**Kick-off: processor heatsink for our 1U servers**

Our 1U server customers are moving to processors in the large SP3 socket. We need a fanless heatsink for them, cooled only by the chassis fans. Plan on 30,000 a year, at a factory cost of no more than 30 dollars each.

**Heat and air**
- 180 W continuous. Most of it leaves through a patch about 50 × 30 mm in the middle of the processor's lid, long side along the airflow.
- The server's duct closes on the sink's top and sides with a soft seal and delivers 7.6 l/s. The fans can spare 100 Pa across the sink.
- The processor's lid may run 40 K above the inlet air.

**Room and mass**
- 29 mm above the processor's lid, inside a footprint of 130 mm along the air by 90 mm across.
- 650 g at most, because the board carries it through shipping.

**What it mates with**
- The processor package is 75.4 mm along the air by 58.5 mm across. Its lid lies inside that outline, and the sink must cover the whole outline.
- The socket frame has four M3.5 × 0.6 nuts in a trapezoid: two pairs 102 mm apart along the air, one pair 65 mm wide, the other 46 mm. The nuts' top faces lie 3.4 mm below the processor's lid.
- The processor needs 250 to 400 N in total. That force must not depend on the technician's feel.

**Service**
- A technician swaps the sink in the rack with a cross-head driver. No part may come loose and fall into the server.

**Standards**
- RoHS.

Processes and suppliers are open. Please come back with a layout, the main risks, and what has to be tested before we order tools.

**Design reasoning**

## What 180 W and 7.6 l/s leave us

The air carries 1.18 kg/m³ × 0.0076 m³/s × 1006 J/kgK = 9 W/K, so it warms by 20 K. The other 20 K must cover fins, base and grease.

The mechanical cases are:
- the clamp force, 250 to 400 N
- whatever the base sees during manufacture

## Fin spacing: pressure against area

The fins run along the air. At 1.8 mm pitch and 0.3 mm thickness the gaps are 1.5 mm. 44 gaps, 22.7 mm high, give 15 cm² and 5.1 m/s. Friction is 12 × 1.85e-5 × 0.118 × 5.1 / 0.0015² = 59 Pa, and entry and exit add about 15 Pa.

At 1.5 mm pitch friction alone is 96 Pa, and the ends take it past 100 Pa. We keep 1.8 mm.

The 45 fins, 23 mm high, have 0.23 m² of surface. At 65 W/m²K and 84% fin efficiency that is 12.6 W/K, which puts the fins' feet about 27 K above the inlet.

Aluminium fins would be only 1 to 2 K worse and much lighter. However, they need nickel plating before they take solder, and they shrink 0.08 mm more than a copper base over 118 mm as the solder cools. The mass limit has room for copper fins.

## Spreading a 50 mm patch over 118 mm

In a solid plate 3 mm thick, 52 W leaves each end of the patch. The drop from middle to end is 26 × 0.059 / (390 × 0.0823 × 0.003) = 16 K. About half of that adds to the processor's temperature, and crosswise spreading adds roughly 4 K more.

| Base | Sink's mass | Middle to end | Result |
|---|---|---|---|
| Solid copper, 4.3 mm | about 720 g | 11 K | too heavy |
| Solid copper, 3 mm | about 610 g | 16 K | uses up the 40 K |
| Sealed vapor chamber, 4.3 mm | about 550 g | small | chosen |

Filling the whole 130 × 90 mm footprint would add a fifth to the area and take even the chamber version past 650 g. We stop at 118 × 82.3 mm.

## Keeping a thin hollow box flat

The hollow is 2.5 mm deep: two 0.5 mm wicks and 1.5 mm for vapor. Without support, the atmosphere on a 68 mm span would stress a 1 mm plate to 0.1 × 68² / 12 × 6 = 230 MPa, far beyond annealed copper. So 56 posts, 3 mm across and mostly 10 mm apart, tie floor to lid.

The worst case is soldering the fins, when the chamber already holds its water. At 170 °C steam pushes outward with 0.69 MPa, or 69 N on most posts and about 80 N on the outer ones. Ordinary lead-free solder, at about 240 °C, would give more than four times that. Tin-bismuth melts at 138 °C and meets RoHS, so we use it. Even so, the plates see about 0.69 × 10² / 12 × 6 = 35 MPa between posts, and 54 MPa over the 12.5 mm from the outer posts to the rim's flat. Annealed copper can yield at that, so the reflow clamp must back the floor and, through the fins, the lid.

A porous sleeve round each post presses both wicks to their plates and leads condensed water back to the floor. Half the pitch of 200 mesh cloth is 0.064 mm, which gives 2 × 0.066 / 0.000064 = 2.1 kPa of suction. That is more than a water column as long as the sink. In a level server the suction has to drive the flow through the wicks instead, and the loss at 180 W must be worked out before tooling.

## Four screws, a tube and a package competing for the rim

The floor steps inward round the screws and the fill tube. This leaves 3.2 mm of flat rim to braze. With both sides 40.75 mm from the middle, the contact face would only just cover the package at the tube's notch, and would miss it by up to 0.4 mm when the screws' float is used up. So the plates reach 0.8 mm further on the tube's side, half for the float and half for tolerances, and the notch and the floor's edge beside it lie as much further out.

The tube ends in a notch 26 × 5 mm, with its tip 0.2 mm inside the plates' edge. It sits in a round spout, half in each plate. Its taper starts 0.3 mm outside the spout, so that it dips under the second fin's foot.

Ten fins are cut back 13 mm for the wide screw pair and twelve for the narrow pair. The ten also have an arch in the foot, with which the five on the tube's side bridge the spout. Full-length fins run past each washer and stiffen the rim under the spring.

## Force set by length, not torque

Each spring has 1.2 mm wire, a 7 mm outside diameter and 7 active coils, which gives 15.5 N/mm. It is held 1.2 mm short at rest. The screw travels 3.6 mm until its shoulder lands on the nut, so each spring gives 15.5 × 4.8 = 74 N and the four give 297 N. Plain screws tightened by torque would leave the force to the technician.

An E-clip under the rim keeps each screw captive. The slots give 1 mm of float along the air and 0.4 mm across.

## Holding 45 fins together before solder

Each fin folds a foot and two top tabs toward the next fin, and their length sets the pitch. Four tongues lock in the next fin's windows. On the last fin tongues would stand about 1 mm past the chamber, so it has none.

## Materials and processes

The cost aim decides the chamber's process. Milling the hollow takes minutes of machine time per sink, and pressing takes seconds. At 30,000 a year the tools pay.

| Piece | Material | Process | What it asks of the shape |
|---|---|---|---|
| Fins, four kinds | Copper strip, 0.3 | Progressive die, clinched | One thickness, rounded corners |
| Lid | Oxygen-free copper, 1.0 | Blanked, spout formed and coined | Radii at the spout |
| Tray | Oxygen-free copper, 1.0 | Drawn, restruck, pierced, trimmed; skimmed 0.2 | Sloped walls, 2 mm radii |
| Wicks, 2 | Copper cloth, five layers | Die cut | Webs wider than the thickness |
| Posts, 56 | Copper wire | Cropped, headed, tumbled | Equal height |
| Sleeves, 56 | Sintered bronze, 5% tin | Lightly pressed, sintered | Thick wall, open pores |
| Fill tube | Copper, 2 × 0.4 | Sawn, pinched, tip welded | Long tail until charged |
| Springs, 4 | Spring steel, nickel finish | Coiled, closed ends | Clear of solid at full travel |

Bought parts are the shoulder screws, ISO 7092 M4 washers, DIN 6799 clips and grease.

## Order of assembly

1. Sinter one wick to the tray and one to the lid.
2. Stand posts and sleeves in the tray, add braze paste and the open tube, and close with the lid.
3. Braze and bond in one run at 850 °C in hydrogen, under a press. Posts and sleeves start 0.1 mm too tall, so all of them make contact.
4. Leak test, evacuate, add 4.2 g of water, pinch the tube, crop it and weld the tip.
5. Clinch the fins into a stack and solder it on.
6. Skim the contact face.
7. Fit washers, springs, screws and clips, then print the grease.

## Check against the brief

| Target | Verdict |
|---|---|
| 180 W, at most 40 K over inlet | To be tested. Fins and air take 27 K, grease about 2 K under the hot patch, which leaves 11 K for the chamber. Its share isn't shown: at 0.12 W/mm² the floor's soaked 0.5 mm wick alone would take all 11 K if it conducted only 5.5 W/mK. Its real value must be found before tooling, and the wick thinned if the sum fails, as far as its flow loss allows |
| 100 Pa | To be tested. About 75 Pa estimated, before the springs' blockage |
| 29 mm height | Met: 27.4 mm with grease |
| 130 × 90 mm | Met: 118 × 82.3 mm |
| 650 g | Met by estimate: 550 g |
| Covers 75.4 × 58.5 mm | Met: at the tube's notch, the tightest place, the face reaches 0.8 mm past the outline when centred, and 0.4 mm when the screws' float is used up |
| Screw pattern, M3.5 nuts | Met: the slots are centred on the pattern, with 1 mm and 0.4 mm of float |
| 250 to 400 N, independent of feel | Met at nominal sizes: 297 N. The tolerances of springs and heights must still be added up against the 47 N above the lower limit |
| Cross-head driver, no loose parts | Met: the cross-recessed heads are open from above, clips hold the screws, and the screws hold springs and washers |
| RoHS | Solder chosen for it; certificates for bought parts still needed |
| 30 dollars | Not costed, and open until quotes for pieces, furnace run and assembly are totalled. Pressed plates, die-cut fins and standard washers and clips serve it |

Weak spots:
- The sink depends on ducted air. At 3 m/s on its face instead of 4.1 m/s, the same air rise carries only 132 W.
- Bronze with 10% tin starts to melt near 840 °C, below the furnace's 850 °C. The sleeves therefore have 5% tin, which stays solid to about 950 °C. Their bond and open pores must still be proved in the furnace.
- The plates can yield under steam during reflow if the clamp fails to back them.
- Screw pattern and nut height must be checked against the socket drawing before tooling. Each 0.1 mm of height changes the total force by 6 N.

design.py (build123d, millimetres) builds the pieces and their assembly, and ends with product, the parts list, where each made piece names the folder of its shop programs. Its other words: bodies: what moves as one, the first standing still; joins: how the copies of a body hold; joints: a tree, each at 0 in the pose drawn; stops: copies that meet at the end of a range; springs: their two ends; order: each copy with the way it comes from, and how far; show: about six seconds of the product at work; stands: false if it is held, hung or bolted down; mounted: what a wall, door or bench holds; set: formed after fitting; hosted: borne by the machine named in part_of; part_of: the larger machine; yearly: how many are made in a year; spec: the ratings, loads, sizes and flows of such a product; tools: tool points with their payload.

FILE: design.py
"""1U passive copper heatsink: 45 interlocked fins soldered on a vapor chamber, with four captive spring screws.

The sink's own frame: x along the fins, y across them, z = 0 on the chamber's lid, fins toward +z.
"""
from math import radians, sqrt, tan

from build123d import *


LENGTH, WIDTH = 118, 82.3
EDGE = 40.75  # from the screw pattern's middle to the plates' plain side
TUBE_EDGE = WIDTH - EDGE  # and to the fill tube's side, further out so that the contact face covers the package

# Fins
FIN_T, FIN_H, PITCH = 0.3, 23, 1.8
FIN_CORNER, CUT_CORNER = 2, 0.5
FOLD_R, K = 0.25, 0.38  # inside radius, and where the neutral layer lies in the strip
FOLD_OUT = FOLD_R + FIN_T
SEAT = FOLD_OUT - sqrt(FOLD_OUT**2 - FOLD_R**2)  # how far a fold falls back where the fin before bears on it
REACH = PITCH + SEAT  # of the tabs and of the soldered foot, which set the pitch
POCKET = 13  # how far a short fin is cut back for a screw
TAB_X, TAB_W = 31, 6
LOCKS = (-TAB_X, TAB_X)  # in the two tabs, and under them in the foot
RELIEF_W, RELIEF_DEPTH = 0.5, 0.8
NECK_W = 2.3  # the tongue's head is wider than its neck, and locks in the next fin's window
HEAD_W, HEAD_L, HEAD_AT = 3.2, 1.1, 0.8
LOCK_GAP = 0.1  # round the head's tip; its neck and its back bear on the window without play
ARCH_W, ARCH_H, ARCH_R = 5, 1.6, 1  # the left-cut fins bridge the lid's spout
ROWS = (["Full fin"] * 2 + ["Left-cut fin"] * 5 + ["Right-cut fin"] * 6 + ["Full fin"] * 19
        + ["Right-cut fin"] * 6 + ["Left-cut fin"] * 5 + ["Full fin", "End fin"])
STACK = len(ROWS) * PITCH + SEAT

# Screw pattern for the SP3 socket frame; the trapezoid keys the sink
SCREW_X, WIDE_PAIR, NARROW_PAIR = 51, 65, 46
SCREWS = [(-SCREW_X, WIDE_PAIR / 2), (SCREW_X, -NARROW_PAIR / 2), (-SCREW_X, -WIDE_PAIR / 2), (SCREW_X, NARROW_PAIR / 2)]
SLOT_L, SLOT_W = 6.2, 5  # each screw floats 1 along the fins and 0.4 across them

# Chamber
LID_T, TRAY_T = 1, 1  # oxygen-free copper
RIM = LID_T + TRAY_T
PLATE_CORNER = 1.5
NOTCH_W, NOTCH_DEPTH = 26, 5  # shelters the fill tube
DEPTH, SLOPE, DRAW_R = 2.5, 35, 2  # the tray's hollow
FLOOR_CORNER = 4
RIM_LAND = 6.5  # from the floor to the plates' edge and to a slot
SKIM = 0.2  # taken off the contact face once the fins are soldered on
MARGIN = 10  # how far a plate's form runs on past its trimmed edge
FLOOR_Z = -LID_T - DEPTH
CONTACT_Z = FLOOR_Z - TRAY_T + SKIM
PORT_Y = TUBE_EDGE - NOTCH_DEPTH

# Inside the chamber
WICK_T, WICK_INSET, WICK_HOLE = 0.5, 1, 3.5
SQUEEZE = 0.1  # posts and sleeves are so much taller than their room, and are crushed as the chamber shuts
POST_D, POST_H, POST_PITCH, POST_EDGE = 3, DEPTH + SQUEEZE, 10, 0.2
SLEEVE_D, SLEEVE_BORE, SLEEVE_H = 6.5, 3.1, POST_H - 2 * WICK_T
POST_COLUMNS = [4, 6, 6, 6, 6, 6, 6, 6, 6, 2]  # posts in each column, from the wide pair's end
CORNER_POST_X, CORNER_POST_Y = 41, 11  # two more carry the narrow pair's load
POSTS = [((c - (len(POST_COLUMNS) - 1) / 2) * POST_PITCH, (i - (n - 1) / 2) * POST_PITCH)
         for c, n in enumerate(POST_COLUMNS) for i in range(n)] + [(CORNER_POST_X, side * CORNER_POST_Y) for side in (-1, 1)]

# Fill tube, in a round spout of which each plate forms one half
TUBE_D, TUBE_WALL, TUBE_IN, TUBE_OUT = 2, 0.4, 5.5, 0.3  # round inside and outside the spout
TAPER_L, PINCH_L, PINCH_W = 2.3, 1.4, 2.8  # the taper dips under the second fin's foot
PINCH_T = TUBE_WALL  # half of both walls, which welds them cold
BEAD_W, BEAD_D = 3, 1.6
BRAZE_GAP = 0.05  # all round the tube
SPOUT_EDGE, SPOUT_ROOT = 0.2, 0.5  # coined radii at the seam and outside

# Spring screws: M3.5 x 0.6, for the nuts of the SP3 socket frame, tightened to 1.5 N m
SCREW_HEAD_D, SCREW_HEAD_H, SCREW_HEAD_R = 7.2, 2.5, 0.8
CROSS_L, CROSS_W, CROSS_DEPTH = 5.2, 1.1, 2.2
SHOULDER_D, COLLAR_L = 4.2, 1.5
THREAD_D, THREAD_PITCH, THREAD_L, TRAVEL = 3.5, 0.6, 4.5, 3.6
GROOVE_D, CLIP_D, CLIP_T, CLIP_MOUTH = 3.2, 7, 0.6, 2.7  # DIN 6799 size 3.2
GROOVE_W = CLIP_T + 0.05
WASHER_D, WASHER_BORE, WASHER_T = 8, 4.3, 0.5  # ISO 7092 M4; keeps the spring off the soft lid, and floats with the screw
SPRING_D, SPRING_WIRE, SPRING_COILS, SPRING_L = 7, 1.2, 7, 17
SPRING_FREE = 18.2  # 19 N at rest, 74 N with the shoulder down
SCREW_Z = WASHER_T + SPRING_L
GROOVE_Z = -SCREW_Z - RIM
SHOULDER_Z = GROOVE_Z - GROOVE_W - COLLAR_L

# The contact face covers an SP3 package, 75.4 x 58.5
GREASE_L, GREASE_W, GREASE_T = 68, 51, 0.1
WATTS, AIR_RISE, AIR_SPEED = 180, 20, 4.1  # W, K, m/s: the server's duct leads 7.6 l/s onto the fins' face

LOW = (Align.CENTER, Align.MIN)
HIGH = (Align.CENTER, Align.MAX)
STANDING = (Align.CENTER, Align.CENTER, Align.MIN)
HANGING = (Align.CENTER, Align.CENTER, Align.MAX)


def rounded(corners):
    """A face from corners (x, y, radius)."""
    with BuildSketch(mode=Mode.PRIVATE) as face:
        Polygon(*[(x, y) for x, y, _ in corners], align=None)
        for x, y, radius in corners:
            if radius:
                fillet(face.vertices().sort_by_distance((x, y, 0))[0], radius)
    return face.sketch


def fin_ends(left_cut=False, right_cut=False):
    """The x and the top corner's radius of a fin's two ends."""
    return [(side * (LENGTH / 2 - POCKET * cut), CUT_CORNER if cut else FIN_CORNER) for side, cut in ((-1, left_cut), (1, right_cut))]


def foot_spans(left_cut=False, right_cut=False):
    """From where to where the foot is folded."""
    (left, _), (right, _) = fin_ends(left_cut, right_cut)
    return [(left, -ARCH_W / 2), (ARCH_W / 2, right)] if left_cut else [(left, right)]


def lock(gap=0):
    """Outline of a tongue or, with a gap, of the window that takes it."""
    with BuildSketch(mode=Mode.PRIVATE) as outline:
        Rectangle(NECK_W, 2 * HEAD_AT)
        with Locations((0, HEAD_AT + gap)):
            Ellipse(HEAD_W / 2 + gap, HEAD_L / 2 + gap)
    return outline.sketch


def flange(spans, tongues, gape):
    """The folds along a web's edge y = 0, with their two locks; they stand short of square by the gape."""
    hinge = Axis((0, FOLD_OUT, FOLD_OUT), (-1, 0, 0))
    unbent = radians(gape) * (FOLD_R + K * FIN_T)
    outside = Plane(Pos(hinge.position) * Rot(90 + gape, 0, 0) * Pos(0, unbent - FOLD_OUT, FOLD_OUT))
    with BuildPart(mode=Mode.PRIVATE) as folds:
        for start, end in spans:
            with BuildSketch(Plane.XZ.offset(-FOLD_OUT)), Locations((start, 0)):
                Rectangle(end - start, FIN_T, align=Align.MIN)
            revolve(axis=hinge, revolution_arc=90 - gape)
            with BuildSketch(outside), Locations((start, REACH)):
                Rectangle(end - start, REACH - FOLD_OUT + unbent, align=(Align.MIN, Align.MAX))
            extrude(amount=-FIN_T)
        if tongues:
            with BuildSketch(outside), Locations([(x, PITCH) for x in LOCKS]):
                add(lock())
            extrude(amount=-FIN_T)
        with BuildSketch(outside), Locations([(x, 0) for x in LOCKS]):
            add(lock(LOCK_GAP))
        extrude(amount=-2 * FOLD_OUT, mode=Mode.SUBTRACT)
    return folds.part


def make_fin(left_cut=False, right_cut=False, tongues=True, gape=0):
    """A web in x and y; its foot and two tabs fold toward +z, bear on the next fin and lock in it."""
    (left, left_r), (right, right_r) = fin_ends(left_cut, right_cut)
    with BuildPart() as fin:
        with BuildSketch():
            add(rounded([(left, FOLD_OUT, 0), (right, FOLD_OUT, 0), (right, FIN_H, right_r), (left, FIN_H, left_r)]))
            with Locations([(x, FIN_H) for x in LOCKS]):
                Rectangle(TAB_W, FOLD_OUT, align=HIGH, mode=Mode.SUBTRACT)
                with GridLocations(TAB_W + RELIEF_W, 0, 2, 1):
                    SlotOverall(2 * RELIEF_DEPTH, RELIEF_W, rotation=90, mode=Mode.SUBTRACT)
            if left_cut:
                RectangleRounded(ARCH_W, 2 * ARCH_H, ARCH_R, mode=Mode.SUBTRACT)
        extrude(amount=FIN_T)
        add(flange(foot_spans(left_cut, right_cut), tongues, gape))
        with Locations(Location((0, FIN_H, 0), (0, 0, 180))):
            add(flange([(x - TAB_W / 2, x + TAB_W / 2) for x in LOCKS], tongues, gape))
    return fin.part


def make_full_fin():
    return make_fin()


def make_left_cut_fin():
    return make_fin(left_cut=True)


def make_right_cut_fin():
    return make_fin(right_cut=True)


def make_end_fin():
    """The last fin has no tongues, so nothing stands out past the chamber."""
    return make_fin(tongues=False)


def plate_outline():
    """Corners of lid and tray, with the fill tube's notch."""
    x, y, notch = LENGTH / 2, TUBE_EDGE, NOTCH_W / 2
    corners = [(-x, -EDGE), (x, -EDGE), (x, y), (notch, y), (notch, PORT_Y), (-notch, PORT_Y), (-notch, y), (-x, y)]
    return [(*corner, PLATE_CORNER) for corner in corners]


def plate_sketch():
    with BuildSketch(mode=Mode.PRIVATE) as plate:
        add(rounded(plate_outline()))
        with Locations(*SCREWS):
            SlotOverall(SLOT_L, SLOT_W, mode=Mode.SUBTRACT)
    return plate.sketch


def floor_outline(inset=0):
    """Corners of the chamber's floor, which keeps clear of the screws and the notch."""
    land = RIM_LAND + inset
    x, y, step = LENGTH / 2 - land, EDGE - land, SCREW_X - SLOT_L / 2 - land
    wide, narrow = ((pair - SLOT_W) / 2 - land for pair in (WIDE_PAIR, NARROW_PAIR))
    bay_x, bay_y, ramp = NOTCH_W / 2 + land, PORT_Y - land, NOTCH_DEPTH / 2
    half = [(-x, wide), (-step, wide), (-step, y), (step, y), (step, narrow), (x, narrow)]
    bay = [(bay_x + ramp, y), (bay_x - ramp, bay_y), (ramp - bay_x, bay_y), (-bay_x - ramp, y)]
    return [(*corner, FLOOR_CORNER) for corner in [(u, -v) for u, v in half] + half[:2:-1] + bay + half[2::-1]]


def with_spout(form, skin, end):
    """A plate's form with the fill tube's seat along the seam, from y = end outward."""
    radius = TUBE_D / 2 + BRAZE_GAP + skin
    with BuildPart(mode=Mode.PRIVATE) as spout:
        add(form)
        with Locations(Location((0, end, -LID_T), (-90, 0, 0))):
            Sphere(radius)
            Cylinder(radius, WIDTH / 2 + MARGIN - end, align=STANDING)
        flanks = spout.edges().filter_by(Axis.Y).filter_by_position(Axis.X, -radius - 0.01, radius + 0.01)
        fillet(flanks, SPOUT_ROOT if skin else SPOUT_EDGE)
    return spout.part


def lid_form(skin=0):
    """All that lies under the lid's inner face or, with a skin of one thickness, under its outer face."""
    with BuildPart(mode=Mode.PRIVATE) as form, Locations((0, 0, skin - LID_T)):
        Box(LENGTH + 2 * MARGIN, WIDTH + 2 * MARGIN, MARGIN, align=HANGING)
    return with_spout(form.part, skin, PORT_Y - TUBE_IN)


def make_lid():
    """Flat but for its half of the spout, whose round end stops the fill tube."""
    with BuildPart() as lid:
        with BuildSketch():
            add(plate_sketch())
        extrude(amount=RIM, both=True)
        add(lid_form(LID_T), mode=Mode.INTERSECT)
        add(lid_form(), mode=Mode.SUBTRACT)
    return lid.part


def tray_form(skin=0):
    """All that lies above the tray's inner face or, with a skin of one thickness, above its outer face."""
    floor, rim = FLOOR_Z - skin, -LID_T - skin
    with BuildPart(mode=Mode.PRIVATE) as form:
        with BuildSketch(Plane.XY.offset(floor)):
            add(rounded(floor_outline()))
            if skin:
                offset(amount=skin * tan(radians(45 - SLOPE / 2)), kind=Kind.INTERSECTION)
        extrude(amount=DEPTH, taper=-SLOPE)
        with Locations((0, 0, rim)):
            Box(LENGTH + 2 * MARGIN, WIDTH + 2 * MARGIN, MARGIN, align=STANDING)
        for z, radius in ((floor, DRAW_R + skin), (rim, DRAW_R + TRAY_T - skin)):
            level = form.edges().filter_by(Plane.XY).filter_by_position(Axis.Z, z - 0.01, z + 0.01)
            fillet(level.filter_by_position(Axis.X, -LENGTH / 2, LENGTH / 2).filter_by_position(Axis.Y, -WIDTH / 2, WIDTH / 2), radius)
    return with_spout(form.part, skin, 0)


def make_tray():
    """The drawn lower shell; its floor's underside is the contact face for the SP3 processor's lid."""
    with BuildPart() as tray:
        with BuildSketch(Plane.XY.offset(CONTACT_Z)):
            add(plate_sketch())
        extrude(amount=-CONTACT_Z)
        add(tray_form(TRAY_T), mode=Mode.INTERSECT)
        add(tray_form(), mode=Mode.SUBTRACT)
    return tray.part


def make_wick():
    """Five layers of 200 mesh copper cloth, two thirds open; one lies on the floor and one under the lid."""
    with BuildPart() as wick:
        with BuildSketch():
            add(rounded(floor_outline(WICK_INSET)))
            with Locations(*POSTS):
                Circle(WICK_HOLE / 2, mode=Mode.SUBTRACT)
        extrude(amount=WICK_T)
    return wick.part


def make_post():
    with BuildPart() as post:
        Cylinder(POST_D / 2, POST_H, align=STANDING)
        fillet(post.edges().filter_by(GeomType.CIRCLE), POST_EDGE)
    return post.part


def make_sleeve():
    """A ring of sintered powder round a post: it presses both wicks to their plates, and leads the water back to the floor."""
    with BuildPart() as sleeve:
        Cylinder(SLEEVE_D / 2, SLEEVE_H, align=STANDING)
        Hole(SLEEVE_BORE / 2)
    return sleeve.part


def make_fill_tube():
    """Along z, 0 at the spout's mouth; after charging it is pinched flat toward the tray's side, and its tip welded to a bead."""
    side, flat, bore = (TUBE_D - PINCH_T) / 2, TUBE_OUT + TAPER_L, TUBE_D / 2 - TUBE_WALL
    with BuildPart() as tube:
        with BuildSketch(Plane.XY.offset(TUBE_OUT)):
            Circle(TUBE_D / 2)
        with BuildSketch(Plane((0, side, flat))) as pinch:
            Ellipse(PINCH_W / 2, PINCH_T / 2)
        loft()
        extrude(pinch.sketch, amount=PINCH_L)
        with BuildSketch(Plane((0, side, flat + PINCH_L))):
            Ellipse(BEAD_W / 2, BEAD_D / 2)
            split(bisect_by=Plane.XZ)
        revolve(axis=Axis((0, side, flat + PINCH_L), (1, 0, 0)))
        with Locations((0, 0, TUBE_OUT)):
            Cylinder(TUBE_D / 2, TUBE_IN + TUBE_OUT, align=HANGING)
            Cylinder(bore, TUBE_IN + TUBE_OUT, align=HANGING, mode=Mode.SUBTRACT)
        with BuildSketch(Plane.XY.offset(TUBE_OUT)) as mouth:
            Circle(bore)
        loft([mouth.sketch.face(), Vertex(0, side, flat)], mode=Mode.SUBTRACT)
    return tube.part


def make_screw():
    """Shoulder screw, 0 under its head; the shoulder's end lands on the socket's nut and fixes the spring's force."""
    with BuildPart() as screw:
        Cylinder(SCREW_HEAD_D / 2, SCREW_HEAD_H, align=STANDING)
        fillet(screw.edges().sort_by(Axis.Z)[-1], SCREW_HEAD_R)
        Cylinder(SHOULDER_D / 2, -GROOVE_Z, align=HANGING)
        for z, d, length in ((GROOVE_Z, GROOVE_D, GROOVE_W), (GROOVE_Z - GROOVE_W, SHOULDER_D, COLLAR_L), (SHOULDER_Z, THREAD_D, THREAD_L)):
            with Locations((0, 0, z)):
                Cylinder(d / 2, length, align=HANGING)
        chamfer(screw.edges().sort_by(Axis.Z)[0], THREAD_PITCH / 2)
        with BuildSketch(Plane.XZ, Plane.YZ):  # cross recess
            with Locations((0, SCREW_HEAD_H)):
                Trapezoid(CROSS_L, CROSS_DEPTH, 50, rotation=180, align=LOW)
        extrude(amount=CROSS_W / 2, both=True, mode=Mode.SUBTRACT)
        with Locations((0, 0, SCREW_HEAD_H)):
            Cone(CROSS_W / 2, CROSS_L / 3, CROSS_DEPTH, align=HANGING, mode=Mode.SUBTRACT)
    return screw.part


def make_spring():
    with BuildPart() as spring:
        Cylinder(SPRING_D / 2, SPRING_L, align=STANDING)
        Hole(SPRING_D / 2 - SPRING_WIRE)
    return spring.part


def make_seat_washer():
    with BuildPart() as washer:
        Cylinder(WASHER_D / 2, WASHER_T, align=STANDING)
        Hole(WASHER_BORE / 2)
    return washer.part


def make_clip():
    with BuildPart() as clip:
        with BuildSketch():
            Circle(CLIP_D / 2)
            Circle(GROOVE_D / 2, mode=Mode.SUBTRACT)
            Rectangle(CLIP_D, CLIP_MOUTH, align=(Align.MIN, Align.CENTER), mode=Mode.SUBTRACT)
        extrude(amount=CLIP_T)
    return clip.part


def make_grease():
    with BuildPart() as grease:
        Box(GREASE_L, GREASE_W, GREASE_T, align=HANGING)
    return grease.part


POSE = Location((0, 0, EDGE), (90, 0, 0))


def at(x=0, y=0, z=0, turn=0):
    return POSE * Location((x, y, z), (0, 0, turn))


def point(x, y, z):
    return list(at(x, y, z).position)


def rows(kind):
    return [at(y=STACK / 2 - i * PITCH) * Rotation(90, 0, 0) for i, row in enumerate(ROWS) if row == kind]


if __name__ == "__main__":
    full_fin, left_cut_fin, right_cut_fin = make_full_fin(), make_left_cut_fin(), make_right_cut_fin()
    wick, post, sleeve = make_wick(), make_post(), make_sleeve()
    screw, spring, washer, clip = make_screw(), make_spring(), make_seat_washer(), make_clip()
    assembly = Compound(children=[
        at() * make_lid(),  # Lid-1
        at() * make_tray(),  # Tray-1
        *[at(z=z) * wick for z in (FLOOR_Z, -LID_T - WICK_T)],  # Wick
        *[at(x, y, FLOOR_Z - SQUEEZE / 2) * post for x, y in POSTS],  # Post
        *[at(x, y, FLOOR_Z + WICK_T - SQUEEZE / 2) * sleeve for x, y in POSTS],  # Wick sleeve
        at(0, PORT_Y, -LID_T) * Rotation(-90, 0, 0) * make_fill_tube(),  # Fill tube-1
        *[place * full_fin for place in rows("Full fin")],  # Full fin
        *[place * left_cut_fin for place in rows("Left-cut fin")],  # Left-cut fin
        *[place * right_cut_fin for place in rows("Right-cut fin")],  # Right-cut fin
        rows("End fin")[0] * make_end_fin(),  # End fin-1
        *[at(x, y, SCREW_Z) * screw for x, y in SCREWS],  # Screw
        *[at(x, y, WASHER_T) * spring for x, y in SCREWS],  # Spring
        *[at(x, y) * washer for x, y in SCREWS],  # Seat washer
        *[at(x, y, -RIM - CLIP_T, turn=180 * (x > 0)) * clip for x, y in SCREWS],  # Clip
        at(z=CONTACT_Z) * make_grease(),  # Thermal grease-1
    ])

UP, DOWN = [0, -1, 0], [0, 1, 0]  # away from the processor, and toward it
FINS = [f"{row}-{ROWS[:i + 1].count(row)}" for i, row in enumerate(ROWS)]
POST_NAMES = [f"Post-{i + 1}" for i in range(len(POSTS))]
SLEEVE_NAMES = [f"Wick sleeve-{i + 1}" for i in range(len(POSTS))]
TIGHT = 360 * TRAVEL / THREAD_PITCH  # degrees until the shoulder lands on the socket's nut
FOUR = range(1, len(SCREWS) + 1)

product = {
    "name": "1U copper vapor chamber heatsink",
    "yearly": 30000,
    "part_of": "1U server",
    "pieces": {
        "Lid": {"folder": "lid", "material": "copper", "finish": "copper"},
        "Tray": {"folder": "tray", "material": "copper", "finish": "copper"},
        "Wick": {"folder": "wick", "material": "copper", "finish": "copper"},
        "Post": {"folder": "post", "material": "copper", "finish": "copper"},
        "Wick sleeve": {"folder": "wick_sleeve", "material": "sintered bronze", "finish": "bronze"},
        "Fill tube": {"folder": "fill_tube", "material": "copper", "finish": "black paint", "set": True},  # only the tip is lacquered
        "Full fin": {"folder": "full_fin", "material": "copper", "finish": "copper", "set": True},
        "Left-cut fin": {"folder": "left_cut_fin", "material": "copper", "finish": "copper", "set": True},
        "Right-cut fin": {"folder": "right_cut_fin", "material": "copper", "finish": "copper", "set": True},
        "End fin": {"folder": "end_fin", "material": "copper", "finish": "copper"},
        "Screw": {"bought": "captive heatsink shoulder screw M3.5, 10.9, cross recess", "material": "steel", "finish": "nickel", "hosted": True,
                  "threads": [{"male": True, "d": THREAD_D, "pitch": THREAD_PITCH, "from": [0, 0, SHOULDER_Z], "to": [0, 0, SHOULDER_Z - THREAD_L]}]},
        "Spring": {"folder": "spring", "material": "spring steel", "finish": "nickel"},
        "Seat washer": {"bought": "small washer ISO 7092 M4, A2", "material": "stainless steel 304", "finish": "stainless steel"},
        "Clip": {"bought": "DIN6799 3.2"},
        "Thermal grease": {"bought": "thermal grease, printed 0.1 mm thick, 5 W/mK", "material": "silicone", "finish": "grey plastic", "grams": 1},
    },
    # A clip lies loose in its groove and need not turn with its screw
    "bodies": {"sink": ["Lid-1"], **{f"screw {n}": [f"Screw-{n}", f"Clip-{n}"] for n in FOUR}},

    "joins": [
        # Each wick is first sintered to its plate under a flat graphite weight, without filler
        ["Wick-1", "Tray-1", "braze"], ["Wick-2", "Lid-1", "braze"],
        # One run at 850 C in hydrogen, between graphite dies under 15 kN; silver-copper paste seals the rim and the spout
        ["Lid-1", "Tray-1", "braze"], ["Fill tube-1", "Tray-1", "braze"], ["Fill tube-1", "Lid-1", "braze"],
        # In that run the crushed posts and sleeves bond by diffusion, without filler, which would clog the pores
        *[[name, plate, "braze"] for name in POST_NAMES for plate in ("Tray-1", "Lid-1")],
        *[[name, wick, "braze"] for name in SLEEVE_NAMES for wick in ("Wick-1", "Wick-2")],
        *[[name, following, "stake"] for name, following in zip(FINS, FINS[1:])],  # four tongues, clinched flush in their windows
        *[[name, "Lid-1", "solder"] for name in FINS],  # tin-bismuth, reflowed; the layer has no thickness
        ["Thermal grease-1", "Tray-1", "glue"],  # it only clings, and is wiped off at a swap
    ],
    "joints": [{"name": f"screw {n}", "type": "screw", "on": "sink", "moves": f"screw {n}", "at": point(x, y, 0), "axis": DOWN,
                "pitch": THREAD_PITCH, "range": [0, TIGHT]} for n, (x, y) in zip(FOUR, SCREWS)],
    "stops": [{"joint": f"screw {n}", "at": 0, "between": [f"Clip-{n}", "Tray-1"]} for n in FOUR],

    "springs": [{"copy": f"Spring-{n}", "from": ["sink", point(x, y, WASHER_T)], "to": [f"screw {n}", point(x, y, SCREW_Z)]}
                for n, (x, y) in zip(FOUR, SCREWS)],
    "order": [
        {"group": "lined tray", "steps": [{"put": ["Tray-1"]}, {"put": ["Wick-1"], "from": UP, "travel": 10}]},
        {"group": "lined lid", "steps": [{"put": ["Lid-1"]}, {"put": ["Wick-2"], "from": DOWN, "travel": 10}]},
        # Pins through the slots hold the plates in line in the furnace, and the open tube vents them
        {"group": "chamber", "steps": [
            {"put": ["@lined tray"]},
            {"put": POST_NAMES, "from": UP, "travel": 10},
            {"put": SLEEVE_NAMES, "from": UP, "travel": 10},
            {"put": ["Fill tube-1"], "from": UP, "travel": 10},
            {"put": ["@lined lid"], "from": UP, "travel": 10}]},
        # Through the tube's tail it is leak tested, pumped down and given 4.2 g of water; the tube is pinched, cropped and welded
        {"put": ["@chamber"]},
        # Each fin is pushed onto the next with its folds gaping, and they are clinched shut
        {"group": "fin stack", "steps": [
            {"put": [FINS[-1]]},
            *[{"put": [name], "from": [0, 0, 1], "travel": 10} for name in FINS[-2::-1]]]},
        # The reflow clamp centres the stack and backs the floor; the posts tie the plates against the steam. The skim follows
        {"put": ["@fin stack"], "from": UP, "travel": 30},
        {"put": [f"Seat washer-{n}" for n in FOUR], "from": UP, "travel": 30},
        {"put": [f"Spring-{n}" for n in FOUR], "from": UP, "travel": 30},
        {"put": [f"Screw-{n}" for n in FOUR], "from": UP, "travel": 40},
        *[{"put": [f"Clip-{n}" for n, (x, y) in zip(FOUR, SCREWS) if x * side > 0], "from": [side, 0, 0], "travel": 15} for side in (-1, 1)],
        {"put": ["Thermal grease-1"], "from": DOWN, "travel": 10},
    ],
    "show": [*[{"move": {f"screw {n}": TIGHT}, "seconds": 1} for n in FOUR], {"move": {f"screw {n}": 0 for n in FOUR}, "seconds": 2}],
    "stands": False,
    "mounted": ["Tray-1"],  # the springs press it on the server's processor, and the socket holds the screws
    "spec": {
        "size": [LENGTH, FIN_H - SCREW_Z - SHOULDER_Z + THREAD_L, WIDTH], "grams": 550, "watts": WATTS,  # with porous wicks, water and solder
        "mates": [["Screw-1", f"M{THREAD_D}x{THREAD_PITCH}"]],
        "swap": {"pull": UP, "grip": FINS[0], "tools": True, "undo": [f"Screw-{n}" for n in FOUR]},  # gripped at the tabs
        "air": {"in": [-1, 0, 0], "watts": WATTS, "rise": AIR_RISE, "m_s": AIR_SPEED},
    },
}
